**Hand-over after customer visit: uncrewed survey boat**

The customer is a small firm that fits out survey boats to order, each for one harbour office or contractor. They expect about ten a year. They want an uncrewed trimaran that maps harbour beds on a planned route or by remote control.

What they need:

- **Sonar:** it carries their 15 kg multibeam set. The head is 180 x 140 x 130 mm and 8 kg, with four M6 threads in its top at 146 x 44 mm. It must come out for service and go back without a new calibration.
- **Running:** four hours on a charge at a mean draw of 300 W, surveying at 3 knots. At least 5 knots flat out. Their chargers suit 25.6 V packs.
- **Size afloat:** at most 4 m long, 1.7 m wide and 0.6 m deep in the water.
- **Transport:** stripped for the van, the main hull may be 0.7 m wide.
- **Launching:** at most 180 kg, craned from the quay fully rigged, with snatches of 2 g.
- **Lookout:** their radar (360 mm dome, four M8 on a 140 mm square) sits at least 1 m above the water. Cameras, AIS and navigation lights go with it.
- **Rough handling:** it comes back from 45 degrees of heel, and survives a float pushed right under or a 200 N shove at the radar.
- **Grounding:** nothing that drives or steers the boat may touch a flat bottom first.
- **Sea water:** salt water all year, IP67. A leak must be reported and must not spread.
- **Stopping:** by hand at the boat, by radio, and by itself if its controls fail. Releasing a stop must not start anything.
- **Service:** two technicians with hand tools. The main battery comes out with the radar still up.

Cost aim: 30,000 euros a boat in parts and labour, without the sonar.

---

## What the brief turns into

x runs forward from the transom and z up from the lowest point. I expect the boat to float at z = 495.

| Case | Load |
|---|---|
| Float pressed under, about 46 litres or 463 N, rounded up | 480 N up |
| Rudder hard over at 6 knots | 450 N |
| Propeller, peak thrust | 500 N |
| Shove at the mast head | 200 N |
| Crane snatch, 2 g | 1,600 N on the bow eye, 1,000 N on each stern eye |

For the rudder, still water gives 4.9 kPa x 0.045 m² x 1.2 = 265 N. The propeller's wash brings the allowance to 450 N.

## Choices that shape the boat

| Question | Chosen | Rejected, and why |
|---|---|---|
| Drive | Motor in a pod under the keel | Inboard motor: the axis lies 165 below the keel, so a shaft sloping at 10 degrees enters the hull 0.94 m ahead and runs into the batteries |
| Steering | One propeller, one rudder | Two propellers steered by speed: a second pod, motor and controller, against the cost aim |
| Mast | Four legs round the battery hatch | One pole: on the centre line it stands over the battery and blocks its way out |
| Sonar | Wet well, open below | Head fixed under the keel: it hangs 130 into the path of debris, and the boat must be lifted to reach it |
| Shells | Sheet formed over a plug | Glass laminate: it adds a mould per shell and days of hand work per boat |
| Drive battery | 25.6 V, 100 Ah | 50 Ah: 80% of 1.28 kWh lasts 3.4 hours at 300 W |

## Stacking the draught

The hull draws 165. A 250 mm propeller on an axis at z = 165 has 40 below the hull and 40 above the skeg's foot. The rudder ends 30 above that foot, so on a flat bottom the skeg touches first.

## Floats that come off

The floats stand 680 off the middle and dip about 60 at rest, so they add little drag. Each hangs on two curved oval tubes, 76 x 50 x 2.5. Each tube slides onto a 33.7 x 4 pipe through the hull, with one M8 cross bolt.

A float's buoyancy is centred close to its fore arm, so I let that arm take all 480 N. At the pipe's bolt hole this gives 480 N x 388 mm / 1,540 mm³ = 121 MPa, about half of what 6061-T6 bears. The hole's edge sees about twice that, so its fatigue in waves must be worked out before release. Printed knees inside the hull spread the load over side and deck.

## A mast astride the battery

The legs are 40 x 40 x 2 and leave 274 between them; the battery is 190 wide. It rises between the legs, under the tie, and goes out forward. If the feet held no moment and the fore pair took the radar's offset, a shove of 200 N would give each fore leg 165 N x 820 mm / 3,470 mm³ = 39 MPa; welded 6063-T6 bears about 65. Two girders under the deck carry the feet.

## Pushing and steering

| Axis | Needed | Given |
|---|---|---|
| Propeller | About 8 N m for 250 N of pull, an estimate | 8 N m, 16 peak |
| Rudder | 450 N x 20 mm = 9 N m; I allow 18 | 18 N m, 30 peak |
| Radar | Bought complete | Its own motor |

At 1,200 rpm, 8 N m is 1.0 kW, or 39 A before losses. The motor drives the shaft directly. The aft 6203 bearing takes the thrust and the fore one floats. Two lip seals keep the sea out.

Peak thrust tips the pod with 500 N x 165 mm = 83 N m. Over bolts 92 apart that is about 450 N on each of two M8. The flange's posts reach through the plastic keel to a backing plate, so the bolts clamp only metal.

The rudder's 20 mm stock sees 450 N x 157 mm / 785 mm³ = 90 MPa. Two equal 70 mm levers and a link join it to a geared servo. Rubber-sleeved posts stop it at 38 degrees, 3 past its working range.

## Getting heat out of a plastic hull

The electrics boxes and motor controller lie on an aluminium shelf. Two 45 mm aluminium posts carry its heat to the skeg. Each is 126 long, so the pair drops 12 K for every 50 W. The sonar processor's 45 W has no such path; how warm its bay gets is still to be calculated.

## Made for ten boats a year

| Pieces | Material | Process, and what it asks |
|---|---|---|
| Hull sides, foredeck, float shells | ASA, 4 and 3 | Thermoformed: open shapes that leave the plug, trimmed edges |
| Keel, aft deck, bulkheads, girders, well walls | ASA | Routed: flat outlines |
| Beak cap, knees, arm ends, rudder blade | PA12 | Nylon powder printing: no tooling for shapes that follow the hull |
| Arms | Aluminium 6063-T6 | Bent to one radius |
| Mast | Aluminium 6063-T6 and 5052-H32 | Sawn tube and laser-cut plate, welded |
| Hatch rims and covers, equipment and payload shelves | Aluminium 5052-H32 | Laser-cut; rims also milled |
| Pod, strut, tiller | Aluminium 6061-T6, acetal nose | Turned and milled |
| Shafts, sonar hangers | Stainless 316 | Turned; laser-cut and bent |

Formed sheet comes in its final colour, and printing needs no moulds; both serve the cost aim. The foredeck cannot be drawn into so sharp a tip, so its end is a printed cap. Radar, servo, motor, batteries, radios and die-cast boxes are bought.

## Leads, hoses and stopping

The battery leads run along the port side and most signals along the starboard side, through glands in the bulkheads. Four watertight bulkheads divide the hull. The four equipped bays have leak probes, and the three large ones have pumps with hoses to the skin. Mast leads climb the aft legs. The pod's three power cores and one signal lead run down a 22 mm bore in its strut. A hose vents the sonar well so that the sea can rise round the head.

Deck button, radio relay and watchdog lie in series. Any of them drops the motor's contactor and its enable signal, the steering and the radar. The operator must arm the boat again after a stop.

## Building and reaching it

1. Bond bulkheads, stringers and well to the keel, then close the sides round them.
2. Fit the cross tubes, bond on the decks and leak-test each bay.
3. Bolt on the welded, wired mast.
4. Fit the rudder, the pressure-tested pod and the skeg.
5. Lower electrics, sonar and batteries through the hatches.
6. Add arms and floats, then trim afloat.

Everything fitted after the mast comes out by the same way. The sonar lifts out with its lid, and two dowels put it back.

## Check against the brief

| Target | Verdict |
|---|---|
| Sonar, 15 kg | Met: the 8 kg head hangs in the well, the 7 kg processor on its own shelf |
| No new calibration | To be tested; dowel play allows about 0.02 degrees of turn either way |
| 4 hours at 300 W | Met on capacity: 80% of 2.56 kWh / 300 W = 6.8 hours; the draw at 3 knots is to be tested |
| 25.6 V charging | Met: the drive pack is 25.6 V |
| Planned route or remote control | Autopilot and control receiver fitted; to be tested |
| 5 knots | To be tested; I expect 6 |
| 4 x 1.7 m | Met: 3.53 m over the towing eyes, 1.53 m over the rails |
| Draught 0.6 m | 0.50 m expected, to be confirmed afloat |
| Hull 0.7 m wide in the van | Met: 0.64 m over the cross tubes |
| 180 kg | Estimated at 140 kg, but the parts add up to nearer 160; to be weighed |
| 2 g lift | Met at the eyes: 1,600 N at most, against 400 kg or 3,900 N each; bonded joints to be proof-loaded |
| Radar 1 m up | Met at the expected waterline: 1.21 m, with cameras, AIS and lights on the same mast |
| Back from 45 degrees | To be tested; I expect righting to about 60 |
| Float under, mast shove | Pipe and legs hold a single load by the sums above; printed arm ends, knees and bonds to be tested |
| Grounding | Met on a flat bottom, with the boat within 4 degrees of level; further stern down the rudder touches first, so the customer must say what swell to expect |
| IP67 | To be tested; both batteries are IP67 packs, because IP65 ones would rely on the closed hull, which is no help once their bay leaks. They must be bought in sizes that fit the tray and pass between the mast's legs, and may cost more. Against salt, a zinc anode is bonded to pod and rudder tube; its life isn't known yet |
| Leak reported, not spreading | Fitted in the four equipped bays and the pod; the foam-filled bow and floats have no probes and need them, unless the customer agrees otherwise; bulkheads to be leak-tested |
| Stops | Provided; to be tested |
| Two technicians, hand tools | To be tested; the main battery weighs 21 kg |
| Battery out with radar up | Met: about 10 to spare under the tie and over the hatch rim |
| 30,000 euros | Not costed; formed shells, printed fittings and the single pod serve it |

Still open: a capsized boat does not right itself and one propeller leaves no spare drive, so I must ask the customer whether that will do. The hull depends on good bonding, so sample joints must be pulled before release.

design.py (build123d, millimetres) builds the pieces and their assembly, and ends with product, the parts list, where each made piece names the folder of its shop programs. Its other words: bodies: what moves as one, the first standing still; joins: how the copies of a body hold; joints: a tree, each at 0 in the pose drawn; holds_by: the pair that keeps a setting, or hand, or load; stops: copies that meet at the end of a range; loops: pins that close a linkage; cables: drawn only; order: each copy with the way it comes from, and how far; show: about six seconds of the product at work; yearly: how many are made in a year; spec: the ratings, loads, sizes and flows of such a product; drives: what moves each axis; balances: it walks, flies, swims or balances. Part 1 of 5:

FILE: design.py
"""Autonomous survey trimaran. x runs forward from the transom, y to port, z up from the foot of the skeg."""

import functools
import math

from build123d import *


UP = (Align.CENTER, Align.CENTER, Align.MIN)
DOWN = (Align.CENTER, Align.CENTER, Align.MAX)
SIDES = (-1, 1)  # starboard, port
CLEAR = {3: 3.4, 4: 4.5, 5: 5.5, 6: 6.6, 8: 9}  # clearance holes
PITCH = {3: 0.5, 4: 0.7, 5: 0.8, 6: 1, 8: 1.25, 12: 1.75, 16: 1.5, 20: 1.5, 22: 1.5, 25.4: 1.814, 32: 1.5}
WASHER_T, WIDE_WASHER_T = 1.6, 2  # plain washers; large and sealing washers


def at(x, y, z, way=(0, 0, 1), x_way=None):
    """A place whose z points along way."""
    return Location(Plane((x, y, z), x_way or ((0, 1, 0) if abs(way[0]) > 0.9 else (1, 0, 0)), way))


def grid(x, y, dx, dy):
    return [(x + a * dx / 2, y + b * dy / 2) for a in SIDES for b in SIDES]


# ---- Main hull
HULL_WALL = 4
BOND = 0.15  # bond line to a formed skin
TRIM = 0.09  # bond line at its trimmed edge
KEEL_Z, PLANK_T = 330, 10  # flat keel plank
FLOOR_Z = KEEL_Z + PLANK_T
SCARF = PLANK_T - 0.5  # the plank lies between the sides on edges bevelled at 45 degrees
DECK_Z, DECK_T, DECK_EDGE_R = 860, 10, 8
JOINT_Z = DECK_Z - DECK_T  # the sides end here and the decks begin
BREAK_X, SHEER = 1283, 3.2  # the foredeck rises from here, at this angle
BEAK_X, BEAK_R = 2880, 2500  # and curves down to the beak
BEAK_CAP_X = 3400  # a sheet cannot be drawn into the sharp stem, so the tip is a cap of its own
OVER = 140  # the lines run this far past the centre plane, where the stem is cut from them
HULL_LINES = [  # x, then half-breadth and height of each line
    # x    deck  rail        knuckle     waist       flank       bulge       bilge       garboard
    (0,    198,  230, 808,   230, 680,   250, 652,   250, 600,   234, 530,   132, 420,   37, 325),
    (500,  198,  230, 808,   230, 675,   250, 648,   250, 595,   232, 520,   142, 408,   59, 325),
    (1000, 198,  230, 808,   230, 662,   246, 636,   247, 585,   230, 508,   160, 398,   87, 325),
    (1290, 198,  230, 808,   231, 650,   235, 626,   238, 575,   224, 498,   168, 392,   101, 325),
    (1700, 202,  245, 786,   244, 672,   205, 640,   211, 570,   206, 482,   165, 388,   102, 325),
    (2100, 190,  240, 827,   241, 742,   160, 690,   168, 600,   178, 480,   142, 386,   81, 325),
    (2600, 152,  205, 880,   207, 822,   92, 755,    104, 630,   134, 490,   96, 388,    33, 325),
    (2900, 130,  167, 889,   169, 832,   52, 778,    66, 640,    102, 500,   62, 392,    -5, 325),
    (3100, 92,   133, 890,   135, 835,   24, 796,    38, 650,    78, 508,    36, 400,    -39, 325),
    (3300, 46,   89, 889,    91, 836,    -5, 810,    8, 655,     52, 516,    6, 414,     -74, 325),
    (3420, 8,    47, 887,    49, 836,    -28, 814,   -14, 655,   28, 520,    -18, 426,   -96, 325),
    (3506, -46,  -7, 886,    -5, 836,    -68, 816,   -40, 655,   3, 522,     -44, 434,   -116, 325)]
HULL_ROUNDS = (12, 30, 16, 40, 90, 70, 90)  # length of the blend at each line
PLANK_END = 2880  # the sides have met under it by here
LAP_W, LAP_T, SHEER_STRAP_X = 30, 3, (1290, 3400)  # straps behind the seams of foredeck and float keels
STRAP_PLAY = 0.8  # between the sheer straps and the bulkheads, filled with adhesive
INWALE = (14, 12)  # width and depth of the strips under the aft deck's edges
PANEL_T = 6
TRANSOM_T = 8
BULKHEAD_X = {"aft": 480, "middle": 1280, "frame": 1794, "fore": 2100, "bow": 2920}
FRAME_WEB, FRAME_TOP, LIMBER_R, LIMBER_Y = 45, 812, 12, 70
GIRDER_Y, GIRDER_DEPTH = 125, [(1400, 55), (1480, 100), (1700, 100)]  # the girders under the mast feet: x and depth
LANE_Y = 198  # power runs to port, signals to starboard
GLAND_PITCH, FORE_LANE_Y = 28, 128
GLANDS = {  # y, z of each cable gland
    "aft": {"servo": (-LANE_Y, 660), "encoder": (-LANE_Y, 700), "steering probe": (-LANE_Y, 740), "bond": (-60, 560)},
    "middle": {**{name: (-LANE_Y, 560 + 40 * k) for k, name in enumerate(("sonar supply", "foredeck", "sonar", "mast data", "payload bilge"))},
               **{name: (LANE_Y, 572 + GLAND_PITCH * k) for k, name in enumerate(("stop", "mast power", "stop relay", "battery bilge", "minus", "plus", "auxiliary plus", "auxiliary minus"))},
               "charge feed": (160, 768)},
    "frame": {}, "bow": {},
    "fore": {**{name: (-FORE_LANE_Y, 702 + GLAND_PITCH * k) for k, name in enumerate(("sonar supply", "foredeck", "sonar", "payload bilge"))}, "head": (-50, 790)}}
BREATHERS = {"aft": [(0, 820)], "middle": [], "frame": [], "fore": [(150, 800)], "bow": [(0, 880)]}  # y, z of the membrane vents between the bays
GLAND_D = 16  # M16 x 1.5, EN 62444
TOW_EYES = [(s * 120, 620) for s in SIDES]
DRAIN = (0, 362)
VENT = (30, -60)
STERN_EYES, BOW_EYE_X = [(40, s * 148) for s in SIDES], 3190  # three lifting points round the centre of gravity, for a sling that clears the mast
EYE_BASE, EYE_HOLES = (24, 56, 3), [(0, s * 19) for s in SIDES]
EYE_PLATE, EYE_PLATE_T = (44, 60), 10  # nut plates under the aft deck
# the bow eye is screwed to a chainplate, which is bolted to a frame across the beak, so that the sling hangs on the sides and does not bend the deck
BEAK_FRAME_X, BEAK_FRAME_FOOT, BEAK_RIM, BEAK_WEB = BOW_EYE_X + 25, 808, 24, 10
BEAK_POCKET = [(826, 16), (844, 85), (892, 85), (932, 54)]  # height and half-breadth inside the frame's rim
CHAIN_W, CHAIN_T, CHAIN_R, CHAIN_LEGS = 72, 6, 12, (46, 80)  # the legs lie under the deck and down the frame
CHAIN_BOLTS = [(s * 22, down) for down in (40, 67) for s in SIDES]
SIDE_Y = HULL_LINES[0][2]  # the upright side aft
OUTLETS = {"drive": (560, 735, 1), "battery": (1700, 730, 1), "payload": (2180, 730, -1)}  # x, z and side
CHARGE, WELL_VENT = (740, 735, 1), (2000, 768, 1)
FITTING_D = 22
ISOLATOR, ISOLATOR_D = (1350, 828), 12  # x, z on the starboard shoulder
ISOLATOR_SCREWS, ISOLATOR_TAP = [(s * 25, 0) for s in SIDES], 8  # into its flange, under the handle: they take the switching torque
RAIL_X, RAIL_H, RAIL_T = (1695, 3492), 15, 9
FORE = at(BREAK_X, 0, DECK_Z) * Rot(0, -SHEER, 0)  # the foredeck's plane

# ---- Hatches: x and half-width along each cover's edge, on its deck
HATCHES = {"steering": [(55, 186), (448, 186)],
           "drive": [(514, 186), (1230, 186)],
           "cable": [(47, 186), (125, 186)],
           "battery": [(129, 122), (425, 122), (425, 182), (792, 176)],  # narrow aft, so that it slides out between the mast's legs
           "payload": [(857, 170), (1582, 114)]}
HATCH_DECK = {"steering": at(0, 0, DECK_Z), "drive": at(0, 0, DECK_Z), "cable": FORE, "battery": FORE, "payload": FORE}
RIM_W, RIM_T, HATCH_R, OPENING_R = 20, 10, 8, 10
GASKET_T, GASKET_W = 4, 6.5
REBATE_W, REBATE_H = 7, 2.7  # the gasket lies inside the screws and is squeezed by a third when the cover meets the rim
COVER_T = 2.5
TAPE_T = 1.5  # elastic bond under the aluminium rims
COVER_Z = TAPE_T + RIM_T
HATCH_PITCH = 135  # widest spacing of the M5 screws
STOP_BUTTON = (215, -68)
MAST_GLANDS, BATTERY_VENT = [(86, y) for y in (-85, 85, 52)], (86, 140)  # supply, data and stop relay
DECK_CAMERA, BEACON = (915, 75), (945, -50)
COVER_HOLES = {"cable": ([*MAST_GLANDS, BATTERY_VENT], GLAND_D + 0.5), "battery": ([STOP_BUTTON], FITTING_D + 0.3), "payload": ([DECK_CAMERA, BEACON], GLAND_D + 0.5)}

# ---- Floats and arms
FLOAT_X, FLOAT_Y, FLOAT_TOP, FLOAT_WALL = 520, 680, 680, 3
FLOAT_LINES = [
    # x    deck  rail       bulge      bilge      keel
    (0,    54,   66, 645,   68, 560,   48, 482,   -20, 454),
    (450,  62,   77, 645,   80, 555,   56, 462,   -20, 426),
    (900,  62,   77, 645,   80, 555,   56, 460,   -20, 422),
    (1300, 43,   56, 646,   62, 552,   42, 466,   -30, 430),
    (1600, 10,   19, 648,   29, 535,   16, 472,   -44, 442),
    (1770, -22,  -16, 650,  1, 510,    -10, 474,  -60, 448)]
FLOAT_ROUNDS = (5, 16, 50, 45)
FLOAT_DECK_END = 1658  # the shells have met under it by here
KEEL_STRAP_END = 1550
FLOAT_RAIL_X = (72, 1610)
ARM_X, ARM_Z = (660, 1230), 820
ARM_W, ARM_H, ARM_WALL = 76, 50, 2.5
ARM_START, ARM_STRAIGHT, ARM_R, ARM_BEND = 262, 62, 450, 34  # root and foot are end fittings of their own
ARM_BOLT_Y = 292
CROSS_D, CROSS_WALL, CROSS_HALF, CROSS_HOLE = 33.7, 4, 318, 34  # 1 inch pipe
SPIGOT, SPIGOT_PLAY = 56, 0.3
ARM_DRAIN_D = 5  # in the arm's underside, where the foot's spigot ends
KNEE_W, KNEE_T, KNEE_SLEEVE = 94, 4, 46  # a knee sleeves each end of a cross tube and spreads its load over side and deck
KNEE = [(166, JOINT_Z), (166, 795), (211, 780), (220, 700)]  # half-breadth and height along its inner edge, clear of hatch and cables
FOOT_BOLTS, FOOT_SEAT = (657, 692), 8
PAD = (40, 70, 10)
ARM_END = Vector(0, -ARM_START - ARM_STRAIGHT, ARM_Z - ARM_R) + Vector(0, -ARM_STRAIGHT, ARM_R).rotate(Axis.X, ARM_BEND)
ARM_WAY = Vector(0, -1, 0).rotate(Axis.X, ARM_BEND)

# ---- Mast
LEG, TUBE_WALL, LEG_R, RAKE = 40, 2, 4, 6
LEG_Y, LEG_U = 157, (205, 365)  # the legs' feet along the foredeck
FOOT_U, FOOT_W, FOOT_T = (155, 420), 60, 6
PAD_T, PAD_SET = 2, 1.6  # isolating pad, free and squeezed
FOOT_HOLES = (169, 248, 322, 405)
MAST_DRAIN = 8.5  # the roof shuts the posts; each drains into the leg under it, and each leg through a slot in foot and pad
BACKING_W, BACKING_T = 50, 8
WEB_T = 4  # gussets, cheeks and braces
GUSSET = [(180, 0), (410, 0), (410, 40), (388, 88), (335, 88), (180, 12)]
FOOT_TOP = FORE * Pos(0, 0, PAD_SET + FOOT_T)
LEG_WAY = Vector(0, 0, 1).rotate(Axis.Y, -RAKE)
HEAD_Z, HEAD_T = 1700, 5
HEAD_TOP = HEAD_Z + HEAD_T
HEAD_Y = LEG_Y + LEG / 2
HEAD_X = (1335, 1590)
BRACE_Z, BRACE_W = (1480, 1160), 20
POST, POST_R, POST_X, POST_H = 25, 3, (1392, 1552), 150
POST_Y = HEAD_Y - POST / 2
TIE, TIE_WALL, TIE_Z = 30, 3, 1235  # the drive battery lifts out under the tie
TIE_VENT_D = 3  # in the tie's underside: it vents the tube for welding, and drains it
MAST_CABLE_D, CABLE_TIE_Z, CABLE_TIE = 8, (1120, 1380), (4.8, 1.3)  # ties: heights, width and thickness
ROOF_Z = HEAD_TOP + POST_H
ROOF_TOP = ROOF_Z + HEAD_T
ROOF = [(1378, HEAD_Y), (1570, HEAD_Y), (1705, 90)]
CHEEK = [(1378, 1712), (1378, 1660), (1392, 1575), (1436, 1575), (1478, 1622), (1590, 1632), (1590, 1712)]
SIDE_CAMERAS, SIDE_LIGHT = [(1447, 1660), (1524, 1660)], (1486, 1672)
RADAR_X, RADAR_D, RADAR_H, RADAR_BOLTS, RADAR_SEAT_R = 1665, 360, 122, 140, 120
FRONT_CAMERA_X = 1700
JUNCTION_X, JUNCTION = 1425, (80, 240, 125)
JUNCTION_SCREWS = [(JUNCTION_X, s * 108) for s in SIDES]
SOCKET_D, SOCKET_PITCH, SOCKET_L, SOCKET_COLLAR, PLUG_D, PLUG_L = 12, 1, 12, 2, 15, 45  # M12 x 1, IEC 61076-2-101; the supply's is T-coded, IEC 61076-2-111
SOCKET_ROWS = {-12: ("supply", "transponder", "satellite", "lamp", "compass", "router", "data"),
               12: ("starboard aft", "starboard light", "starboard fore", "front", "radar", "port fore", "port light", "port aft")}
SOCKET_SPAN, SOCKET_WINDOW = 168, (52, 196)  # the junction box's sockets point down through the head plate
SOCKETS = {name: (JUNCTION_X + x, SOCKET_SPAN * (k / (len(row) - 1) - 0.5)) for x, row in SOCKET_ROWS.items() for k, name in enumerate(row)}
RADAR_SOCKET, RADAR_WAY_D = (1560, 0), 22
RADIOS, RADIO = {"Router": (1523, 48), "AIS transponder": (1523, -48)}, (60, 90, 32)  # under the head plate, close to their aerials
AERIAL_WAY, AERIAL_WAY_D = (1480, -98), 16
MOUNT_D, MOUNT_L = 25.4, 12  # marine antenna mount, 1 inch x 14
STICK, STAFF = (1356, -158), (1352, 158)
SATELLITE, WHIP = (1478, 0), (1590, 0)
WHIP_L, TOP_LIGHT = 454, (22, 36)  # the all-round light stands on the whip's tip, over all that could hide it
STAFF_D, STAFF_RISE, STAFF_R, STAFF_LEAN, STAFF_L = 8, 42, 16, 35, 190
WING_X, WING_W, WING_RISE, WING_T, WING_R = (1195, 1358, 1410), 150, 48, 4, 5  # tip, riser and heel of the antenna bracket
FLAT_ANTENNA_X, FLAT_ANTENNA = 1272, (165, 250, 24)
WING_PITCH = 110
WING_HOLES = grid(FLAT_ANTENNA_X, 0, WING_PITCH, WING_PITCH)

# ---- Pod
POD_X, POD_Z = 465, 165  # the housing's aft face and its axis; pod sizes run forward from there
POD_D, POD_L, POD_FLAT, POD_FLAT_FROM = 128, 204, 61, 80
POD_MOUTH, MOUTH_L, POD_SEAL_D = 118, 13, 116  # the mouth is wider than the O-ring, which so passes the screw holes unharmed
STATOR_D, STATOR_BORE, STATOR_X, STACK, WINDING, AIR_GAP = 115, 87, 32, 50, 6.5, 0.6
BEARING = (17, 40, 12)  # 6203
BEARING_X = (-8, 116)
SEAL = (16, 30, 7)  # DIN 3760
SEAL_X = (-54, -64)
ROTOR_BORE, ROTOR_X = 72, (STATOR_X - 2, STATOR_X + STACK + 2)
CARRIER_X, CARRIER_BORE, CARRIER_BOSS, CARRIER_PIN_X = (ROTOR_X[0] - 3, 100), 22, 36, 92  # the rotor's hub
CAP_L, CAP_SPIGOT, CAP_GROOVE, CAP_SCREW_X, CAP_SCREWS = 65, 24, (17, 3.4, 112), 7.5, (45, 135, 225, 315)
CHAMBER_X, CHAMBER_D = 138, 80  # the terminal chamber lies ahead of the bearing wall, and the nose is its cover
LEAD_WAYS, LEAD_WAY_D = [(s * 29, 8) for s in SIDES], 14  # y, z of the holes through that wall for the motor's own leads
WEEP, WEEP_D = (-23, -28), 6  # lets a leak in the chamber through to the probe
TERMINALS, TERMINAL_Z, TERMINAL_Y, TERMINAL_L = (60, 22, 12), -12, (-20, 0, 20), 29  # three M5 studs that point at the cover
TERMINAL_SCREWS = [(s * 12, -29) for s in SIDES]
SIGNAL_PLUG, SIGNAL_PLUG_Z = (28, 12, 13), 18
NOSE_L, NOSE_SEAT, NOSE_GROOVE, NOSE_SCREW_R = 70, 20, (-8, 3.4, 76), 52
NOSE_SCREWS = [(NOSE_SCREW_R * math.cos(math.radians(a)), NOSE_SCREW_R * math.sin(math.radians(a))) for a in CAP_SCREWS]
STRUT_X, STRUT_W, STRUT_WIDEST, STRUT_HOLE = (84, POD_L), 38, 152, 8.4  # close holes set the line of thrust
STRUT_BORE_X, STRUT_BORE, STRUT_BOLT_PITCH = 156, 22, 60
STRUT_BOLTS = [STRUT_BORE_X + s * STRUT_BOLT_PITCH / 2 for s in SIDES]  # one aft of the bore and one ahead of it, so that thrust either way leaves its seals shut
PHASE_D, PHASE_WAYS, SENSE_D, SENSE_WAY = 8, [(0, -6.5), (6.5, 0), (0, 6.5)], 5, (-7.5, 0)  # three cores of 16 mm2 and the signal lead, and their places in the bore
POD_GLAND_D, POD_GLAND_L = 32, 10  # M32 x 1.5, EN 62444
# the strut's flange lies on a gasket under the plank; four posts on it reach through to the backing plate, so that the bolts clamp metal and the plank feels only the gasket's squeeze
POD_POSTS, POD_POST_D, POD_SPIGOT_D = grid(146, 0, 92, 62), 16, 40
FLANGE_X, FLANGE_W, FLANGE_R, FLANGE_T = (STRUT_X[0], 208), 94, 16, 12
POD_GASKET_T, POD_GASKET_SET, POD_SLOT = 4, 3.2, (78, 44)  # free and squeezed; the slot in gasket and plank passes the gland and the bolts' heads
FLANGE_Z = KEEL_Z - POD_GASKET_SET - FLANGE_T
FLANGE_H = FLOOR_Z - FLANGE_Z
STRUT_H = FLANGE_Z - POD_Z - POD_FLAT
STRUT_SEATS, STRUT_SEAT_H = [(STRUT_BORE_X, 28), *[(x, 13) for x in STRUT_BOLTS]], 1.55  # x and diameter, for O-rings 24 x 2 and 9 x 2 at both ends
BOLT_SEAT, BOLT_SEAT_D, BOLT_SEAL_T = 8.2, 17, 1  # the pod bolts' counterbores in the flange, and the bonded seals under their heads
POD_PLATE_X, POD_PLATE_W, POD_PLATE_T = (86, 205), 90, 8
HUB_X, PROPELLER_D, PROPELLER_PITCH, DRIVE_PIN_X = (-132, -67), 250, 220, -72
PIN_D, PIN_L = 5, 35
SHAFT_END = -152
# x, diameter and chamfer at each corner of a turned outline
HOUSING_OUT = [(0, POD_D, 0.5), (POD_L, POD_D, 0.5)]
HOUSING_IN = [(0, POD_MOUTH, 0.5), (MOUTH_L, POD_MOUTH), (MOUTH_L + 3, POD_SEAL_D), (CAP_SPIGOT + 1, POD_SEAL_D), (CAP_SPIGOT + 2, STATOR_D + 0.05), (STATOR_X + STACK, STATOR_D + 0.05), (STATOR_X + STACK, 111), (BEARING_X[1], 111),
              (BEARING_X[1], BEARING[1], 0.5), (BEARING_X[1] + 13, BEARING[1]), (BEARING_X[1] + 13, 32), (BEARING_X[1] + 16, 32)]
HOUSING_CHAMBER = [(CHAMBER_X, CHAMBER_D), (POD_L - 2.5, CHAMBER_D), (POD_L, CHAMBER_D + 2)]  # with a lead-in for the O-ring
CAP_FAIRING, CAP_FAIRING_R = [(-CAP_L, 26), (-5, POD_D / 2)], 85
CAP_OUT = [(-CAP_L, POD_D), (0, POD_D, 0.5), (0, POD_MOUTH - 0.2), (MOUTH_L - 0.5, POD_MOUTH - 0.2), (MOUTH_L + 1.5, POD_SEAL_D - 0.08), (CAP_SPIGOT, POD_SEAL_D - 0.08, 1)]
CAP_IN = [(-CAP_L, SEAL[1], 0.6), (SEAL_X[0] + SEAL[2], SEAL[1]), (SEAL_X[0] + SEAL[2], 22), (-12, 22), (-12, 34), (BEARING_X[0], 34), (BEARING_X[0], BEARING[1]),
          (10, BEARING[1], 0.5), (10, 84), (CAP_SPIGOT, 84, 0.5)]
BORE_CLIP = (BEARING_X[0] + BEARING[2], 1.85, 42.5)  # groove for DIN 472 40: x, width, diameter
SHAFT_CLIP = (BEARING_X[0] - 1.1, 1.1, 16.2)  # groove for DIN 471 17
SHAFT = [(SHAFT_END, 12, 1.2), (HUB_X[0] + 2, 12), (HUB_X[0] + 2, SEAL[0], 1), (-12, SEAL[0]), (-11.5, BEARING[0] + 0.01), (BEARING_X[0] + BEARING[2], BEARING[0] + 0.01), (BEARING_X[0] + BEARING[2], 22, 0.3),
         (22, 22), (22, 26, 0.5), (CARRIER_X[0], 26, 0.3), (CARRIER_X[0], CARRIER_BORE - 0.04), (BEARING_X[1], CARRIER_BORE - 0.04, 0.5), (BEARING_X[1], BEARING[0] + 0.01), (BEARING_X[1] + BEARING[2], BEARING[0] + 0.01, 0.6)]
CARRIER_OUT = [(CARRIER_X[0], ROTOR_BORE + 4, 0.5), (ROTOR_X[0], ROTOR_BORE + 4), (ROTOR_X[0], ROTOR_BORE - 0.04), (ROTOR_X[1], ROTOR_BORE - 0.04, 0.5), (ROTOR_X[1], CARRIER_BOSS), (CARRIER_X[1], CARRIER_BOSS, 0.5)]
CARRIER_IN = [(x, CARRIER_BORE, 0.6) for x in CARRIER_X]
SHAFT_RELIEF = (HUB_X[0] - 1, 3, 9.6)
POD = at(POD_X, 0, POD_Z)
SKEG_T, SKEG_BASE_X, SKEG_BASE = 6, 960, (350, 70, 8)
SKEG_BOLTS = grid(SKEG_BASE_X, 0, 280, 44)
SKEG = [(800, KEEL_Z - SKEG_BASE[2]), (775, 95), (430, 30), (430, 0), (820, 0), (1120, KEEL_Z - SKEG_BASE[2])]
ANODE, ANODE_SEAT, TOOTHED_T = (870, 200), (62, 0.5), 0.7  # it lies on a bare spot face of the skeg, and a toothed washer under its screw bites through the coat

# ---- Steering
STOCK_X, STOCK_D, STOCK_Z = 150, 20, (80, 632)  # hard over at 6 knots the blade bears 450 N, and the stock 90 MPa
NECK_D, NECK_Z, MAGNET, MAGNET_SEAT = SEAL[0], 590, (10, 3), 1.5
RUDDER_RANGE, RUDDER_STOP = 35, 38
BLADE_Z, BLADE_CHORD, BLADE_THICK, BLADE_PINS = (30, 327.5), (135, 170), 0.18, (110, 200)
BLADE_PIN_L = 26
SHELF_Z, SHELF_W = 580, 240
SHELF_TOP = SHELF_Z + PLANK_T
TUBE_TOP, TUBE_D, TUBE_END, TUBE_BORE = 600, 40, 36, 22
BUSH_D, BUSH_L, THRUST_T = 25, 25, 1.5
STOCK_OUT = [(STOCK_Z[0], STOCK_D, 1), (NECK_Z, STOCK_D, 1), (NECK_Z, NECK_D), (STOCK_Z[1], NECK_D, 1)]
BOND_LAND, BOND_LAND_D, BOND_CLAMP_W = 18, 39.5, 14  # left bare under the shelf, for the clamp of the lead to the anode
TUBE_OUT = [(KEEL_Z, TUBE_END - 0.1, 0.5), (FLOOR_Z, TUBE_END - 0.1), (FLOOR_Z, TUBE_D), (SHELF_Z - BOND_LAND - 1, TUBE_D), (SHELF_Z - BOND_LAND, BOND_LAND_D), (SHELF_Z, BOND_LAND_D),
            (SHELF_Z, TUBE_END - 0.1), (TUBE_TOP, TUBE_END - 0.1, 0.5)]
TUBE_IN = [(KEEL_Z, BUSH_D, 0.5), (KEEL_Z + BUSH_L, BUSH_D), (KEEL_Z + BUSH_L, TUBE_BORE), (TUBE_TOP - 8 - BUSH_L, TUBE_BORE), (TUBE_TOP - 8 - BUSH_L, BUSH_D),
           (TUBE_TOP - 8, BUSH_D, 0.5), (TUBE_TOP - 8, SEAL[1]), (TUBE_TOP, SEAL[1], 0.5)]
BUSH_OUT, BUSH_IN = [(z, BUSH_D + 0.09, 0.5) for z in (0, BUSH_L)], [(z, STOCK_D + 0.25, 0.5) for z in (0, BUSH_L)]
LEVER, LEVER_T, LEVER_W, LEVER_HUB, LEVER_BLEND = 70, 20, 18, 36, 10
LEVER_Z = TUBE_TOP + THRUST_T
LINK_Z = LEVER_Z + LEVER_T + WASHER_T + 4.5
SERVO_X, SERVO = 330, (90, 64, 80)
SERVO_SCREWS = grid(SERVO_X + 20, 0, 108, 56)
BUFFER_D, BUFFER_R = 20, 50  # a rubber sleeve on a post
STOP_D, STOP_H, STOP_FOOT, STOP_BORE = 14, 26, (26, 4), 8.5
STOP_OUT = [(0, STOP_FOOT[0]), (STOP_FOOT[1], STOP_FOOT[0], 0.5), (STOP_FOOT[1], STOP_D), (STOP_H, STOP_D, 0.5)]
BUFFER_ANGLE = math.radians(RUDDER_STOP) + math.asin((BUFFER_D + LEVER_W) / 2 / BUFFER_R)
BUFFERS = [(STOCK_X + s * BUFFER_R * math.sin(BUFFER_ANGLE), BUFFER_R * math.cos(BUFFER_ANGLE)) for s in SIDES]
SENSOR_X, SENSOR_W, SENSOR_RISE = (18, -62, -102), 40, 54  # tip, riser and heel of the encoder bracket, from the stock; its foot stands to starboard, under the hatch
SENSOR_HOLES = [(-90, s * 11) for s in SIDES]
SENSOR_SCREWS = [(STOCK_X - y, x) for x, y in SENSOR_HOLES]

# ---- Electrics and payload
STRINGER_T, STRINGER_Y, STRINGER_RIM = 12, 40, 24
STRINGERS = {"equipment": (672, 1236, 114), "payload": (BULKHEAD_X["fore"] + PANEL_T / 2, 2533, 100)}  # from, to, height
SHELVES = {"equipment": (*STRINGERS["equipment"][:2], 280), "payload": (2172, 2528, 196)}  # from, to, width
SHELF_SCREW_X = {"equipment": (684, 1224), "payload": (2184, 2516)}
SHELF_HOLE, INSERT_D, INSERT_L, INSERT_HOLE = 6.6, 6, 10, 12  # the wide holes let plastic and aluminium grow apart
DECKING_T = 5
SHIM_T = {"equipment": 2, "payload": 0}  # the equipment shelf lies on the cooling posts, and shims are peeled to fill what that leaves over its stringers
DECKING_Z = {name: FLOOR_Z + high + SHIM_T[name] for name, (_, _, high) in STRINGERS.items()}
DECKING_TOP, PAYLOAD_TOP = (z + DECKING_T for z in DECKING_Z.values())
# heat runs from the boxes' plates through pads into their floors and the shelf, and down two posts into the skeg and the sea
# a screw draws the shelf down on each post, metal to metal with thermal paste, whatever the bed under the skeg and the growth of the stringers
COOLER_X, COOLER_D, COOLER_TAP, BOX_PAD = (860, 1030), 45, 14, (80, 80, 6)
SUNK_HEAD, SUNK_BY = (11.2, 3.1), 0.2  # ISO 10642 M5, sunk clear of the boxes' floors
COOLER_H = DECKING_Z["equipment"] - KEEL_Z
COOLER_OUT = [(0, COOLER_D, 3), (COOLER_H, COOLER_D, 1)]  # the chamfer at the foot takes the weld, which is dressed flush
BOX, BOX_LID, BOX_WALL, BOX_ENTRY_Z = (200, 280, 88), 24, 2.5, 74
PLATE_SCREWS, LID_SCREWS, BOX_PLATE, BOX_BOSS = grid(0, 0, 144, 230), grid(0, 0, BOX[0] - 18, BOX[1] - 18), (168, 244, 5), 5
BOX_LUGS, LUG_T = [(a * (BOX[0] / 2 + 10), b * y) for a, y in zip(SIDES, (70, 116)) for b in SIDES], 4.5  # outside the seal, and staggered to pass the next box's
BOXES = POWER_BOX, CONTROL_BOX = [at(x, 0, DECKING_TOP) for x in (798, 1018)]
PLATE_Z = BOX_WALL + BOX_BOSS
PLATE_TOP = PLATE_Z + BOX_PLATE[2]
ENTRY_PITCH, ENTRY_DROP = 25, 24  # each gland has a number along its wall and a side; the half numbers stand in a lower row
POWER_ENTRIES = {"charge": (0, 1), "charge feed": (1, 1), "auxiliary minus": (2, 1), "auxiliary plus": (3, 1), "plus": (4, 1), "minus": (6, 1),
                 "feed plus": (0, -1), "sonar supply": (1, -1), "feed minus": (2, -1), "motor plus": (3, -1), "link": (4.5, -1), "motor minus": (5, -1), "monitor": (5.5, -1), "enable": (6, -1)}
CONTROL_ENTRIES = {"feed plus": (0, 1), "feed minus": (1, 1), "drive bilge": (2, 1), "battery bilge": (3, 1), "stop relay": (4, 1), "mast power": (5, 1), "stop": (6, 1),
                   "servo": (0, -1), "encoder": (1, -1), "steering probe": (2, -1), "payload bilge": (3, -1), "mast data": (4, -1), "sonar": (5, -1), "foredeck": (6, -1),
                   "monitor": (0.5, -1), "controller": (1.5, -1), "link": (2.5, -1)}
UNIT_FLANGE = 4
POWER_UNITS = {"Converter": ((-54, -30), (56, 130, 30)), "Charge diode": ((-46, 86), (40, 40, 24)), "Fuse": ((0, 52), (32, 66, 28)), "Contactor": ((0, -60), (44, 70, 30)),
               "Shunt": ((67, 38), (34, 110, 26)), "Battery monitor": ((67, -70), (34, 46, 20)),
               "Precharge resistor": ((34, 62), (28, 50, 16)), "Precharge relay": ((36, -12), (24, 28, 28)), "Terminal strip": ((36, -80), (22, 44, 20))}  # place, size
CONTROL_UNITS = {"Computer": ((20, -58), (84, 88, 32)), "Autopilot": ((-54, -62), (42, 66, 20))}
BOARD_AT, BOARD, STANDOFF = (0, 62), (150, 90, 1.6), 8
BOARD_HOLES = grid(0, 0, 140, 80)
BOARD_PLUGS = {**{name: (x, 37) for name, x in (("feed", -54), ("drive bilge", -25), ("battery bilge", 0), ("payload bilge", 25), ("mast power", 50))},
               **{name: (x, -37) for name, x in (("computer", -55), ("autopilot", -36), ("steering probe", -20), ("link", -3), ("stop relay", 14), ("stop", 29), ("servo", 52))}}
CONTROLLER_AT, CONTROLLER = (1168, 0), (90, 170, 48)
PROCESSOR_AT, PROCESSOR = (2350, 0), (180, 270, 130)  # lies with its length along the hull
PUMPS, PUMP_H = {"drive": (514, 30), "battery": (1316, 60), "payload": (2136, 0)}, 118
PROBES, PROBE = {"steering": (60, 0), "drive": (500, -30), "battery": (1316, -40), "payload": (2122, -64)}, (24, 16, 12)
POD_PROBE_Z = -40
TRAY_X, TRAY_W, TRAY_H, TRAY_T, TRAY_R = (1352, 1788), 201, 42, 3, 4
BATTERIES = {"drive": (1611, (345, 190, 245)), "auxiliary": (1396, (77, 190, 167))}
HANDLE, HANDLE_Y = (110, 36, 10), 65  # length, height and thickness of the drive battery's handles
STRAP_X, STRAP_W, STRAP_T = (1536, 1686, BATTERIES["auxiliary"][0]), 25, 1.5
BEARER_X, BEARER = (1448, 1611, 1753), (50, 140)  # they lift the tray over the straps and the bilge water
TRAY_Z = FLOOR_Z + PLANK_T
BATTERY_Z = TRAY_Z + TRAY_T
WELL_X, WELL, WELL_WALL, WELL_RIM = 1925, (200, 160, 310), 8, 25
WELL_RIM_T, WELL_LID_T = 12, 15
WELL_TOP = FLOOR_Z + WELL[2] + WELL_RIM_T
WELL_SCREWS = [(a * (WELL[0] / 2 + 16), b * (WELL[1] / 2 + 16)) for a in (-1, 0, 1) for b in (-1, 0, 1) if a or b]
WELL_DOWELS, DOWEL_D, DOWEL_L, DOWEL_HOLE = [(55, 96), (-80, -96)], 6, 24, 6.1  # they put the sonar head back where it was calibrated, and only one way round
DOWEL_SLOT = 2  # the lid has a hole for one dowel and a slot for the other
SONAR, SONAR_Z = (180, 140, 130), KEEL_Z - 4
HANGER_X, HANGER_W, HANGER_T, HANGER_R = (8, 50, 85), 70, 4, 5
HANGER_RISE = WELL_TOP - HANGER_T - SONAR_Z - SONAR[2]
HANGER_TOP, HANGER_FOOT = grid(0, 0, 48, 44), grid(0, 0, 146, 44)  # two hangers, back to back
SONAR_LEAD, WELL_BLEED = [(75, s * 55) for s in SIDES]  # the lead unplugs at the lid, and a vent line lets the sea rise in the well and cover the head
SOCKET_FLANGE, HOSE_TAIL_L = 4, 30


# ---- Lines of the hull and the floats
def deck_height(x):
    return DECK_Z + max(x - BREAK_X, 0) * math.tan(math.radians(SHEER)) - max(x - BEAK_X, 0) ** 2 / (2 * BEAK_R)


class Skin:
    """The starboard half of a hull, faired through a table of offsets."""

    def __init__(self, lines, rounds, deck):
        self.lines, self.rounds, self.deck = lines, rounds, deck
        rates = [[(v - u) / (b[0] - a[0]) for u, v in zip(a, b)] for a, b in zip(lines, lines[1:])]
        self.slopes = [rates[0], *([2 * p * q / (p + q) if p * q > 0 else 0 for p, q in zip(a, b)] for a, b in zip(rates, rates[1:])), rates[-1]]

    def corners(self, x):
        k = max(0, min(len(self.lines) - 2, sum(row[0] <= x for row in self.lines) - 1))
        h = self.lines[k + 1][0] - self.lines[k][0]
        t = (x - self.lines[k][0]) / h
        r = [(1 + 2 * t) * (1 - t) ** 2 * a + t * (1 - t) ** 2 * h * p + t * t * (3 - 2 * t) * b + t * t * (t - 1) * h * q
             for a, b, p, q in zip(self.lines[k], self.lines[k + 1], self.slopes[k], self.slopes[k + 1])]
        return [Vector(x, OVER, self.deck(x)), Vector(x, -r[1], self.deck(x)), *(Vector(x, -w, z) for w, z in zip(r[2::2], r[3::2]))]

    def line(self, x, inset=0):
        """The section at x from deck to keel, straights and blends in turn, inset square to the skin."""
        here, ahead = self.corners(x), self.corners(x + 0.1)
        spans = [b - a for a, b in zip(here, here[1:])]

        def point(i, t):
            way = spans[i].normalized()
            inward, p = Vector(0, -way.Z, way.Y), here[i] + spans[i] * t
            slope = (ahead[i] + (ahead[i + 1] - ahead[i]) * t - p).dot(inward) / 0.1
            return p + inward * inset * math.hypot(1, slope)

        edges, last = [], point(0, 0)
        for i, blend in enumerate(self.rounds):
            a, b = spans[i], spans[i + 1]
            ta, tb = (1 / math.hypot(s.length / blend, 1 / 0.48) for s in (a, b))
            p, q = point(i, 1 - ta), point(i + 1, tb)
            half = math.atan2(a.cross(b).X, a.dot(b)) / 2
            back, handle = inset * math.tan(half), 4 / 3 * math.cos(half) / (1 + math.cos(half))
            edges += [Edge.make_line(last, p), Edge.make_bezier(p, p + a.normalized() * (a.length * ta - back) * handle, q - b.normalized() * (b.length * tb - back) * handle, q)]
            last = q
        return edges + [Edge.make_line(last, point(len(spans) - 1, 1))]

    def spot(self, x, z, inset=0):
        """The skin's point at x and z, and the outward direction in that section."""
        edge = next(e for e in self.line(x, inset)[1:] if (e @ 1).Z <= z)
        low, high = 0, 1
        for _ in range(24):
            middle = (low + high) / 2
            low, high = (middle, high) if (edge @ middle).Z > z else (low, middle)
        way = edge % low
        return edge @ low, Vector(0, way.Z, -way.Y)

    def place(self, x, z, side):
        """A place on the skin whose z points square out of it."""
        p, out = self.spot(x, z)
        way = (self.spot(x + 1, z)[0] - p).cross(Vector(0, out.Z, -out.Y)).normalized()
        return at(x, -side * p.Y, z, (way.X, -side * way.Y, way.Z))

    def stations(self, start=0, end=None, step=78):
        end = end or self.lines[-1][0]
        count = round((end - start) / step)
        return [start + (end - start) * k / count for k in range(count + 1)]

    def shell(self, wall, stations):
        def section(x):
            outer, inner = self.line(x), self.line(x, wall)
            return Wire([*outer, Edge.make_line(outer[-1] @ 1, inner[-1] @ 1), *inner[::-1], Edge.make_line(inner[0] @ 0, outer[0] @ 0)])
        return Solid.make_loft([section(x) for x in stations])

    def body(self, inset, stations):
        def section(x):
            edges = self.line(x, inset)
            corner = Vector(x, OVER, (edges[-1] @ 1).Z - 10)
            return Wire([*edges, Edge.make_line(edges[-1] @ 1, corner), Edge.make_line(corner, edges[0] @ 0)])
        return Solid.make_loft([section(x) for x in stations])

    def panel(self, x, thickness, inset, low, high):
        """A panel that fits across the inside from x forward, drawn as y, z."""
        with BuildSketch() as whole:
            with BuildLine():
                for aft, fore in zip(self.line(x, inset), self.line(x + thickness, inset)):
                    inner = [max(aft @ t, fore @ t, key=(aft % t).rotate(Axis.X, 90).dot) for t in (0, 0.25, 0.5, 0.75, 1)]
                    p = [(v.Y, v.Z) for v in inner]
                    if aft.geom_type == GeomType.LINE or aft.length - (aft @ 1 - aft @ 0).length < 0.004:
                        Line(p[0], p[4])
                    else:
                        ThreePointArc(*p[:3])
                        ThreePointArc(*p[2:])
                top = min(self.line(station, inset)[0].position_at(0).Z for station in (x, x + thickness))
                Polyline(p[4], (OVER, p[4][1] - 10), (OVER, top))
            make_face()
            with Locations((0, low)):
                Rectangle(400, high - low, align=(Align.MAX, Align.MIN), mode=Mode.INTERSECT)
            mirror(about=Plane.YZ)
        return whole.sketch

    def plan(self, z, end, arcs):
        """The outline at height z from the transom to end, as a chain of arcs."""
        points = [(x, self.spot(x, z)[0].Y) for x in (end * k / (2 * arcs) for k in range(2 * arcs + 1))]
        with BuildSketch() as whole:
            with BuildLine():
                for k in range(0, 2 * arcs, 2):
                    ThreePointArc(*points[k:k + 3])
                Polyline(points[-1], (end, 0), (0, 0), points[0])
            make_face()
            mirror(about=Plane.XZ)
        return whole.sketch

    def rail(self, start, end):
        """A D-section rubber strip bedded on the rail line."""
        def section(x):
            p, out = self.spot(x, self.corners(x)[2].Z)
            up = Vector(0, out.Z, -out.Y) * (RAIL_H / 2)
            return Wire([Edge.make_line(p - up, p + up), Edge.make_three_point_arc(p + up, p + out * RAIL_T, p - up)])
        return Solid.make_loft([section(x) for x in self.stations(start, end, 60)])

    def lap(self, x, z, inset):
        """The section of a half-oval strap inside the skin at height z: its back, and its crown."""
        line = Wire(self.line(x, inset))
        middle = line.param_at_point(self.spot(x, z, inset)[0])
        back = [line @ (middle + LAP_W * k / 8 / line.length) for k in range(-4, 5)]
        inward = (back[-1] - back[0]).normalized().rotate(Axis.X, 90)
        return Edge.make_spline(back), Edge.make_three_point_arc(back[-1], (back[0] + back[-1]) / 2 + inward * LAP_T, back[0])

    def keel(self, x, inset):
        """Where the section crosses the centre plane, and the point half a strap's width up the skin from there."""
        line, low, high = Wire(self.line(x, inset)[1:]), 0, 1
        for _ in range(24):
            middle = (low + high) / 2
            low, high = (middle, high) if (line @ middle).Y < 0 else (low, middle)
        return Vector(x, 0, (line @ low).Z), line @ (low - LAP_W / 2 / line.length)


HULL = Skin(HULL_LINES, HULL_ROUNDS, deck_height)
FLOAT = Skin(FLOAT_LINES, FLOAT_ROUNDS, lambda x: FLOAT_TOP)
SIDE_STATIONS, FORE_STATIONS, FLOAT_STATIONS = HULL.stations(step=60), HULL.stations(BREAK_X, step=50), FLOAT.stations()
CORNER = (Align.MIN, Align.MAX, Align.MIN)  # a box forward, to starboard and up
ISOLATOR_PLACE = HULL.place(*ISOLATOR, -1)
ISOLATOR_POINT, ISOLATOR_WAY = ISOLATOR_PLACE.position, Plane(ISOLATOR_PLACE).z_dir
FITTINGS = [*OUTLETS.values(), CHARGE, WELL_VENT]
FITTING_PLACES = *OUTLET_PLACES, CHARGE_PLACE, WELL_VENT_PLACE = [HULL.place(*fitting) for fitting in FITTINGS]
BEAK_FALL = math.degrees(math.atan(deck_height(BOW_EYE_X - 0.5) - deck_height(BOW_EYE_X + 0.5)))
BOW_EYE = at(BOW_EYE_X, 0, deck_height(BOW_EYE_X)) * Rot(0, BEAK_FALL, 0)
CHAINPLATE = BOW_EYE * Pos(0, 0, -HULL_WALL - 2 * BOND - CHAIN_T)
CHAIN_BEND_X = (BEAK_FRAME_X - CHAIN_T / 2 - (CHAINPLATE * Pos(0, 0, CHAIN_T / 2)).position.X) / math.cos(math.radians(BEAK_FALL))
CHAIN_LEG = Pos(CHAIN_BEND_X, 0, CHAIN_T / 2) * Rot(0, -BEAK_FALL, 0)  # in the middle of the chainplate's sheet at its corner, plumb
CHAIN_HOLES = [CHAIN_LEG * at(-CHAIN_T / 2, y, -down, (-1, 0, 0)) for y, down in CHAIN_BOLTS]
EYES = [*[at(x, y, DECK_Z) for x, y in STERN_EYES], BOW_EYE]


# ---- Sketches and features that many pieces share
def flat(sketch, thickness, holes=()):
    """A plate on z = 0; holes lists (places, diameter)."""
    with BuildPart() as plate:
        extrude(sketch, thickness, dir=(0, 0, 1))
        for places, d in holes:
            if places:
                with Locations(*places):
                    Hole(d / 2, thickness)
    return plate.part


def outline(points, radius=0):
    with BuildSketch() as sketch:
        with BuildLine():
            Polyline(*points, close=True)
        make_face()
        if radius:
            fillet(sketch.vertices(), radius)
    return sketch.sketch


def oblong(x0, x1, width, radius=0, y=0):
    return outline([(x0, y - width / 2), (x1, y - width / 2), (x1, y + width / 2), (x0, y + width / 2)], radius)


def both_sides(half):
    return [(x, -y) for x, y in half] + half[::-1]


def chamfered(profile, inside=False):
    """The x, radius points of a turned outline, with its chamfers."""
    ends = [(x, d + (8 if inside else -8)) for x, d, *_ in (profile[0], profile[-1])]
    points, out = [Vector(p[0], p[1] / 2) for p in (ends[0], *profile, ends[1])], []
    for k, corner in enumerate(profile, 1):
        ways = [(points[k + s] - points[k]).normalized() * corner[2] for s in SIDES] if len(corner) > 2 else [Vector()]
        out += [((points[k] + w).X, (points[k] + w).Y) for w in ways]
    return out


def turned(outer, inner=None, grooves=(), axis=Axis.X):
    """A body of revolution between two outlines; grooves lists x, width, diameter and whether it is cut from the inside."""
    skin = chamfered(outer)
    bore = chamfered(inner, True) if inner else [(outer[0][0], 0), (outer[-1][0], 0)]
    plane = Plane.XY if axis == Axis.X else Plane((0, 0, 0), (0, 0, 1), (0, 1, 0))
    with BuildPart() as piece:
        with BuildSketch(plane):
            add(outline(skin + bore[::-1]))
            for x, width, d, inside in grooves:
                with Locations((x, d / 2)):
                    Rectangle(width, 4, align=(Align.MIN, Align.MAX if inside else Align.MIN), mode=Mode.SUBTRACT)
        revolve(axis=axis)
    return piece.part


def z_bracket(stations, rise, width, t, r, top_holes=(), foot_holes=()):
    """A bracket bent twice: its foot lies on z = 0 from the heel to the riser, its top at z = rise from there to the tip."""
    tip, riser, heel = stations
    with BuildPart() as bracket:
        with BuildSketch(Plane.XZ):
            with BuildLine():
                FilletPolyline((heel, t / 2), (riser, t / 2), (riser, rise + t / 2), (tip, rise + t / 2), radius=r + t / 2)
                offset(amount=t / 2)
            make_face()
            with Locations(((tip + heel) / 2, 0)):
                Rectangle(abs(tip - heel), 4 * rise, mode=Mode.INTERSECT)
        extrude(amount=width / 2, both=True)
        for holes, z in ((top_holes, rise), (foot_holes, 0)):
            for places, d in holes:
                with Locations(*[(x, y, z) for x, y in places]):
                    Cylinder(d / 2, t, align=UP, mode=Mode.SUBTRACT)
    return bracket.part


# ---- Hull
@functools.cache
def hull_side():
    with BuildPart() as side:
        add(HULL.shell(HULL_WALL, SIDE_STATIONS))
        with Locations((-10, -TRIM, KEEL_Z)):
            Box(3600, 300, JOINT_Z - TRIM - KEEL_Z, align=CORNER, mode=Mode.INTERSECT)
        with BuildSketch(Plane.XZ):
            with Locations(*[(x, ARM_Z) for x in ARM_X]):
                Circle(CROSS_HOLE / 2)
        extrude(amount=300, mode=Mode.SUBTRACT)
    return side.part


def fittings(side):
    return [place for place, fitting in zip(FITTING_PLACES, FITTINGS) if fitting[2] == side]


def make_starboard_side():
    with BuildPart() as side:
        add(hull_side())
        with Locations(ISOLATOR_PLACE):
            Cylinder(ISOLATOR_D / 2 + 0.25, 20, mode=Mode.SUBTRACT)
            with Locations(*ISOLATOR_SCREWS):
                Cylinder(CLEAR[5] / 2, 20, mode=Mode.SUBTRACT)
        with Locations(*fittings(-1)):
            Cylinder(FITTING_D / 2 + 0.25, 20, mode=Mode.SUBTRACT)
    return side.part


def make_port_side():
    with BuildPart() as side:
        mirror(hull_side(), Plane.XZ)
        with Locations(*fittings(1)):
            Cylinder(FITTING_D / 2 + 0.25, 20, mode=Mode.SUBTRACT)
    return side.part


def make_sheer_strap(side):
    with BuildPart() as strap:
        add(Solid.make_loft([Wire(HULL.lap(x, JOINT_Z, HULL_WALL + 1.5 * BOND)) for x in HULL.stations(*SHEER_STRAP_X, 45)]))
        if side > 0:
            mirror(about=Plane.XZ, mode=Mode.REPLACE)
    return strap.part


INWALE_X = {"Steering bay inwale": (TRANSOM_T, BULKHEAD_X["aft"] - PANEL_T / 2), "Short inwale": (BULKHEAD_X["aft"] + PANEL_T / 2, ARM_X[0] - KNEE_W / 2),
            "Drive bay inwale": (ARM_X[0] + KNEE_W / 2, ARM_X[1] - KNEE_W / 2)}
INWALE_EDGE = [(round(HULL.spot(0, z, HULL_WALL + BOND)[0].Y, 1), z) for z in (JOINT_Z - INWALE[1], JOINT_Z)]
INWALE_SECTION = [*INWALE_EDGE, *[(y + INWALE[0], z) for y, z in INWALE_EDGE[::-1]]]


def make_inwale(name):  # they space the bulkheads and knees
    with BuildPart() as strip:
        with BuildSketch(Plane.YZ):
            add(outline(INWALE_SECTION))
        extrude(amount=(INWALE_X[name][1] - INWALE_X[name][0]) / 2, both=True)
    return strip.part


PLANK_HOLES = [([(POD_X + x, y) for x, y in POD_POSTS], POD_POST_D + 0.3), (SKEG_BOLTS, CLEAR[8]), ([(STOCK_X, 0)], TUBE_END), ([(x, 0) for x in COOLER_X], COOLER_D + 1)]
PLANK_ARCS = 12


def plank_edge(inset=0):
    """Points along the plank's starboard edge, moved in square to it; each three make an arc."""
    def edge(x):
        return HULL.spot(x, KEEL_Z + SCARF, HULL_WALL + BOND)[0]
    stations = [PLANK_END * k / (2 * PLANK_ARCS) for k in range(2 * PLANK_ARCS + 1)]
    return [(x, edge(x).Y + inset * (edge(x + 1) - edge(x)).length) for x in stations]

def make_keel_plank():
    def half(inset):
        points = plank_edge(inset)
        with BuildSketch() as plan:
            with BuildLine():
                for k in range(0, 2 * PLANK_ARCS, 2):
                    ThreePointArc(*points[k:k + 3])
                Polyline(points[-1], (PLANK_END, OVER), (0, OVER), points[0])
            make_face()
        return plan.sketch

    with BuildPart() as plank:
        loft([half(SCARF), Pos(0, 0, SCARF) * half(0)], ruled=True)
        extrude(Pos(0, 0, SCARF) * half(0), PLANK_T - SCARF, dir=(0, 0, 1))
        split(bisect_by=Plane.XZ)
        mirror(about=Plane.XZ)
        with BuildSketch():
            with Locations((WELL_X, 0)):
                RectangleRounded(*WELL[:2], 8)
            with Locations((POD_X + STRUT_BORE_X, 0)):
                SlotOverall(*POD_SLOT)
            for places, d in PLANK_HOLES:
                with Locations(*places):
                    Circle(d / 2)
        extrude(amount=PLANK_T, mode=Mode.SUBTRACT)
    return plank.part


def hatch_edge(name, inset=0):
    """The corners of a hatch's outline, moved in by inset."""
    corners = [Vector(p) for p in both_sides(HATCHES[name])]
    normals = [(b - a).normalized().rotate(Axis.Z, 90) for a, b in zip(corners, corners[1:] + corners[:1])]
    moved = [p + (normals[k - 1] + normals[k]) * (inset / (1 + normals[k - 1].dot(normals[k]))) for k, p in enumerate(corners)]
    return [(p.X, p.Y) for p in moved]


def hatch_screws(name):
    corners = [Vector(p) for p in hatch_edge(name, (RIM_W - REBATE_W) / 2)]
    runs = [(a, b, math.ceil((b - a).length / HATCH_PITCH)) for a, b in zip(corners, corners[1:] + corners[:1])]
    return [tuple(a + (b - a) * (k / count))[:2] for a, b, count in runs for k in range(count)]


def hatch_opening(name):
    return outline(hatch_edge(name, RIM_W), OPENING_R)


AFT_DECK_Y = round(-HULL.spot(0, JOINT_Z)[0].Y)


def make_aft_deck():
    with BuildPart() as deck:
        extrude(oblong(0, BREAK_X, 2 * AFT_DECK_Y), DECK_T)
        fillet(deck.edges().filter_by(Axis.X).group_by(Axis.Z)[-1], DECK_EDGE_R)
        for name in ("steering", "drive"):
            extrude(hatch_opening(name), DECK_T, dir=(0, 0, 1), mode=Mode.SUBTRACT)
        with Locations(VENT):
            Hole(GLAND_D / 2, DECK_T)
        with Locations(*[(x + dx, y + dy) for x, y in STERN_EYES for dx, dy in EYE_HOLES]):
            Hole(CLEAR[6] / 2, DECK_T)
    return deck.part


def make_eye_plate():
    return flat(oblong(-EYE_PLATE[0] / 2, EYE_PLATE[0] / 2, EYE_PLATE[1], 6), EYE_PLATE_T, [(EYE_HOLES, 6)])


def make_chainplate():
    with BuildPart() as plate:
        with BuildLine() as middle:
            FilletPolyline((CHAIN_BEND_X - CHAIN_LEGS[0], 0, CHAIN_T / 2), CHAIN_LEG.position, (CHAIN_LEG * Pos(0, 0, -CHAIN_LEGS[1])).position, radius=CHAIN_R + CHAIN_T / 2)
        with BuildSketch(Plane.YZ.offset(CHAIN_BEND_X - CHAIN_LEGS[0])):
            Rectangle(CHAIN_W, CHAIN_T, align=(Align.CENTER, Align.MIN))
        sweep(path=middle.wire())
        with Locations(*EYE_HOLES):
            Hole(6 / 2, CHAIN_T)
        with Locations(*CHAIN_HOLES):
            Hole(CLEAR[6] / 2, CHAIN_T + 1)
    return plate.part


MAST_HOLES = [(u, s * LEG_Y) for s in SIDES for u in FOOT_HOLES]


def deck_shell(start, end):
    with BuildPart() as deck:
        add(HULL.shell(HULL_WALL, FORE_STATIONS))
        with Locations((start, 0, JOINT_Z + TRIM)):
            Box(end - start, 300, 200, align=CORNER, mode=Mode.INTERSECT)
        mirror(about=Plane.XZ)
    return deck.part


def make_beak_cap():
    return deck_shell(BEAK_CAP_X, BEAK_CAP_X + 200)


def make_foredeck():
    with BuildPart() as deck:
        add(deck_shell(BREAK_X + TRIM, BEAK_CAP_X - TRIM))
        with BuildSketch(Plane(FORE)):
            for name in ("cable", "battery", "payload"):
                add(hatch_opening(name))
            with Locations(*MAST_HOLES):
                Circle(CLEAR[8] / 2)
        extrude(amount=2 * HULL_WALL, both=True, mode=Mode.SUBTRACT)
        with Locations(*[BOW_EYE * Pos(*hole) for hole in EYE_HOLES]):
            Cylinder(CLEAR[6] / 2, 4 * HULL_WALL, mode=Mode.SUBTRACT)
    return deck.part


def make_transom():
    return flat(HULL.panel(0, TRANSOM_T, HULL_WALL + 1.5 * BOND, FLOOR_Z, JOINT_Z), TRANSOM_T, [(TOW_EYES, CLEAR[8]), ([DRAIN], GLAND_D)])


def make_bulkhead(name):
    x = BULKHEAD_X[name] - PANEL_T / 2
    with BuildSketch() as web:
        add(HULL.panel(x, PANEL_T, HULL_WALL + BOND, FLOOR_Z if x < PLANK_END else KEEL_Z, JOINT_Z if x < BREAK_X else deck_height(x) - HULL_WALL - BOND - 0.1))
        if x > BREAK_X:  # it fits over the sheer straps
            crown = HULL.lap(BULKHEAD_X[name], JOINT_Z, HULL_WALL + 1.5 * BOND)[1]
            with Locations(*[(s * crown.arc_center.Y, crown.arc_center.Z) for s in SIDES]):
                Circle(crown.radius + STRAP_PLAY, mode=Mode.SUBTRACT)
        if name == "frame":
            heights = (FLOOR_Z + 70, 640, 730, FRAME_TOP)
            add(outline([(y, z) for z, y in both_sides([(z, round(-HULL.spot(x, z)[0].Y) - FRAME_WEB) for z in heights])], 25), mode=Mode.SUBTRACT)
            with Locations(*[(s * LIMBER_Y, FLOOR_Z) for s in SIDES]):
                Circle(LIMBER_R, mode=Mode.SUBTRACT)
    return flat(web.sketch, PANEL_T, [([*GLANDS[name].values(), *BREATHERS[name]], GLAND_D)])


def make_beak_frame():
    stations = [BEAK_FRAME_X + BEAK_RIM * share for share in (-0.5, 0.5, 1.5)]
    with BuildPart() as frame:
        add(HULL.body(HULL_WALL + BOND, stations))
        for x in stations:  # it drops in between the sheer straps
            crown = HULL.lap(x, JOINT_Z, HULL_WALL + 1.5 * BOND)[1]
            with BuildSketch(Plane(across(*crown.arc_center))):
                Circle(crown.radius + 2 * STRAP_PLAY)
        loft(mode=Mode.SUBTRACT)
        with Locations((BEAK_FRAME_X, 0, BEAK_FRAME_FOOT)):
            Box(BEAK_RIM, 300, 200, align=CORNER, mode=Mode.INTERSECT)
        mirror(about=Plane.XZ)
        with BuildSketch(Plane.YZ.offset(BEAK_FRAME_X + BEAK_WEB)):
            add(outline([(y, z) for z, y in both_sides(BEAK_POCKET)], 8))
        extrude(amount=BEAK_RIM, dir=(1, 0, 0), mode=Mode.SUBTRACT)
        with Locations(*on_chainplate(0)):
            Hole(CLEAR[6] / 2)
    return frame.part


def make_girder():
    aft, fore = BULKHEAD_X["middle"] + PANEL_T / 2, BULKHEAD_X["frame"] - PANEL_T / 2
    top = [(x, deck_height(x) - HULL_WALL - BOND) for x in (fore, aft)]
    belly = [(x, deck_height(x) - HULL_WALL - depth) for x, depth in [(aft, GIRDER_DEPTH[0][1]), *GIRDER_DEPTH]]
    with BuildSketch() as web:
        add(outline([*top, *belly, (fore, FRAME_TOP)]))
        fillet([v for v in web.vertices() if aft + 1 < v.X < fore - 1], 60)
    return flat(web.sketch, PLANK_T)


def widened(opening, by):
    with BuildSketch() as wider:
        add(opening)
        offset(amount=by)
    return wider.sketch


def rebated(plate, opening):
    """A rim with the rebate for its gasket round the opening."""
    with BuildPart() as rim:
        add(plate)
        extrude(Pos(0, 0, plate.bounding_box().max.Z) * widened(opening, REBATE_W), REBATE_H, dir=(0, 0, -1), mode=Mode.SUBTRACT)
    return rim.part


def gasket(opening):
    with BuildSketch() as ring:
        add(widened(opening, GASKET_W))
        add(opening, mode=Mode.SUBTRACT)
    return flat(ring.sketch, GASKET_T)


def hatch_ring(name):
    with BuildSketch() as ring:
        add(outline(hatch_edge(name), HATCH_R))
        add(hatch_opening(name), mode=Mode.SUBTRACT)
    return ring.sketch


def make_rim(name):
    return rebated(flat(hatch_ring(name), RIM_T, [(hatch_screws(name), 5)]), hatch_opening(name))


def make_rim_tape(name):
    return flat(hatch_ring(name), TAPE_T)


def make_gasket(name):
    return gasket(hatch_opening(name))


def make_cover(name):
    return flat(outline(hatch_edge(name), HATCH_R), COVER_T, [(hatch_screws(name), 6), COVER_HOLES.get(name, ([], 0))])


def make_bow_rail(side):
    with BuildPart() as rail:
        add(HULL.rail(*RAIL_X))
        if side > 0:
            mirror(about=Plane.XZ, mode=Mode.REPLACE)
    return rail.part


def poured(skin, wall, start, end, low, high):
    with BuildPart() as foam:
        add(skin.body(wall + BOND, skin.stations(start - 5, end)))
        with Locations((start, 0, low)):
            Box(2000, 300, high - low, align=CORNER, mode=Mode.INTERSECT)
        mirror(about=Plane.XZ)
    return foam.part


def make_bow_foam():
    return poured(HULL, HULL_WALL, BULKHEAD_X["bow"] + PANEL_T / 2, None, KEEL_Z, 740)


# ---- Floats and arms
FLOAT_JOINT = FLOAT_TOP - PANEL_T
PAD_Y = FLOAT_Y - sum(FOOT_BOLTS) / 2
PAD_HOLES = [(0, s * (FOOT_BOLTS[1] - FOOT_BOLTS[0]) / 2) for s in SIDES]


def make_float_shell(side):
    with BuildPart() as shell:
        add(FLOAT.shell(FLOAT_WALL, FLOAT_STATIONS))
        with Locations((-10, -TRIM, -TRIM)):
            Box(2000, 300, FLOAT_JOINT, align=CORNER, mode=Mode.INTERSECT)
        if side > 0:
            mirror(about=Plane.XZ, mode=Mode.REPLACE)
    return shell.part


def make_float_deck():
    return flat(FLOAT.plan(FLOAT_JOINT, FLOAT_DECK_END, 4), PANEL_T, [([(x - FLOAT_X, FLOAT_Y - y) for x in ARM_X for y in FOOT_BOLTS], CLEAR[8])])


def make_float_transom():
    return flat(FLOAT.panel(0, PANEL_T, FLOAT_WALL + BOND, 400, FLOAT_JOINT), PANEL_T)


def make_float_pad():
    return flat(oblong(-PAD[0] / 2, PAD[0] / 2, PAD[1], 5), PAD[2], [(PAD_HOLES, 8)])


def make_keel_strap():
    def section(x):
        tip, edge = FLOAT.keel(x, FLOAT_WALL + BOND)
        return Wire.make_polygon([tip, edge, Vector(x, -edge.Y, edge.Z)])

    with BuildPart() as strap:
        add(Solid.make_loft([section(x) for x in FLOAT_STATIONS if x < KEEL_STRAP_END]))
        split(bisect_by=Plane.YZ.offset(PANEL_T))
    return strap.part


def make_float_foam():  # pared flush to carry the deck, and pocketed for the nut plates
    def room(x):
        top = FLOAT.keel(x, FLOAT_WALL + BOND)[1].Z + 2 * BOND
        return Wire.make_polygon([(x, s * LAP_W / 2, z) for s, z in ((-1, top), (1, top), (1, top - LAP_W), (-1, top - LAP_W))])

    with BuildPart() as foam:
        add(poured(FLOAT, FLOAT_WALL, PANEL_T, None, 400, FLOAT_JOINT))
        add(Solid.make_loft([room(x) for x in FLOAT.stations(0, KEEL_STRAP_END)]), mode=Mode.SUBTRACT)
        with Locations(*[(x - FLOAT_X, 0, FLOAT_JOINT) for x in ARM_X]):
            Box(PAD[0] + 2, PAD[1] + 2 * PAD_Y + 2, PAD[2] + 1, align=DOWN, mode=Mode.SUBTRACT)
    return foam.part
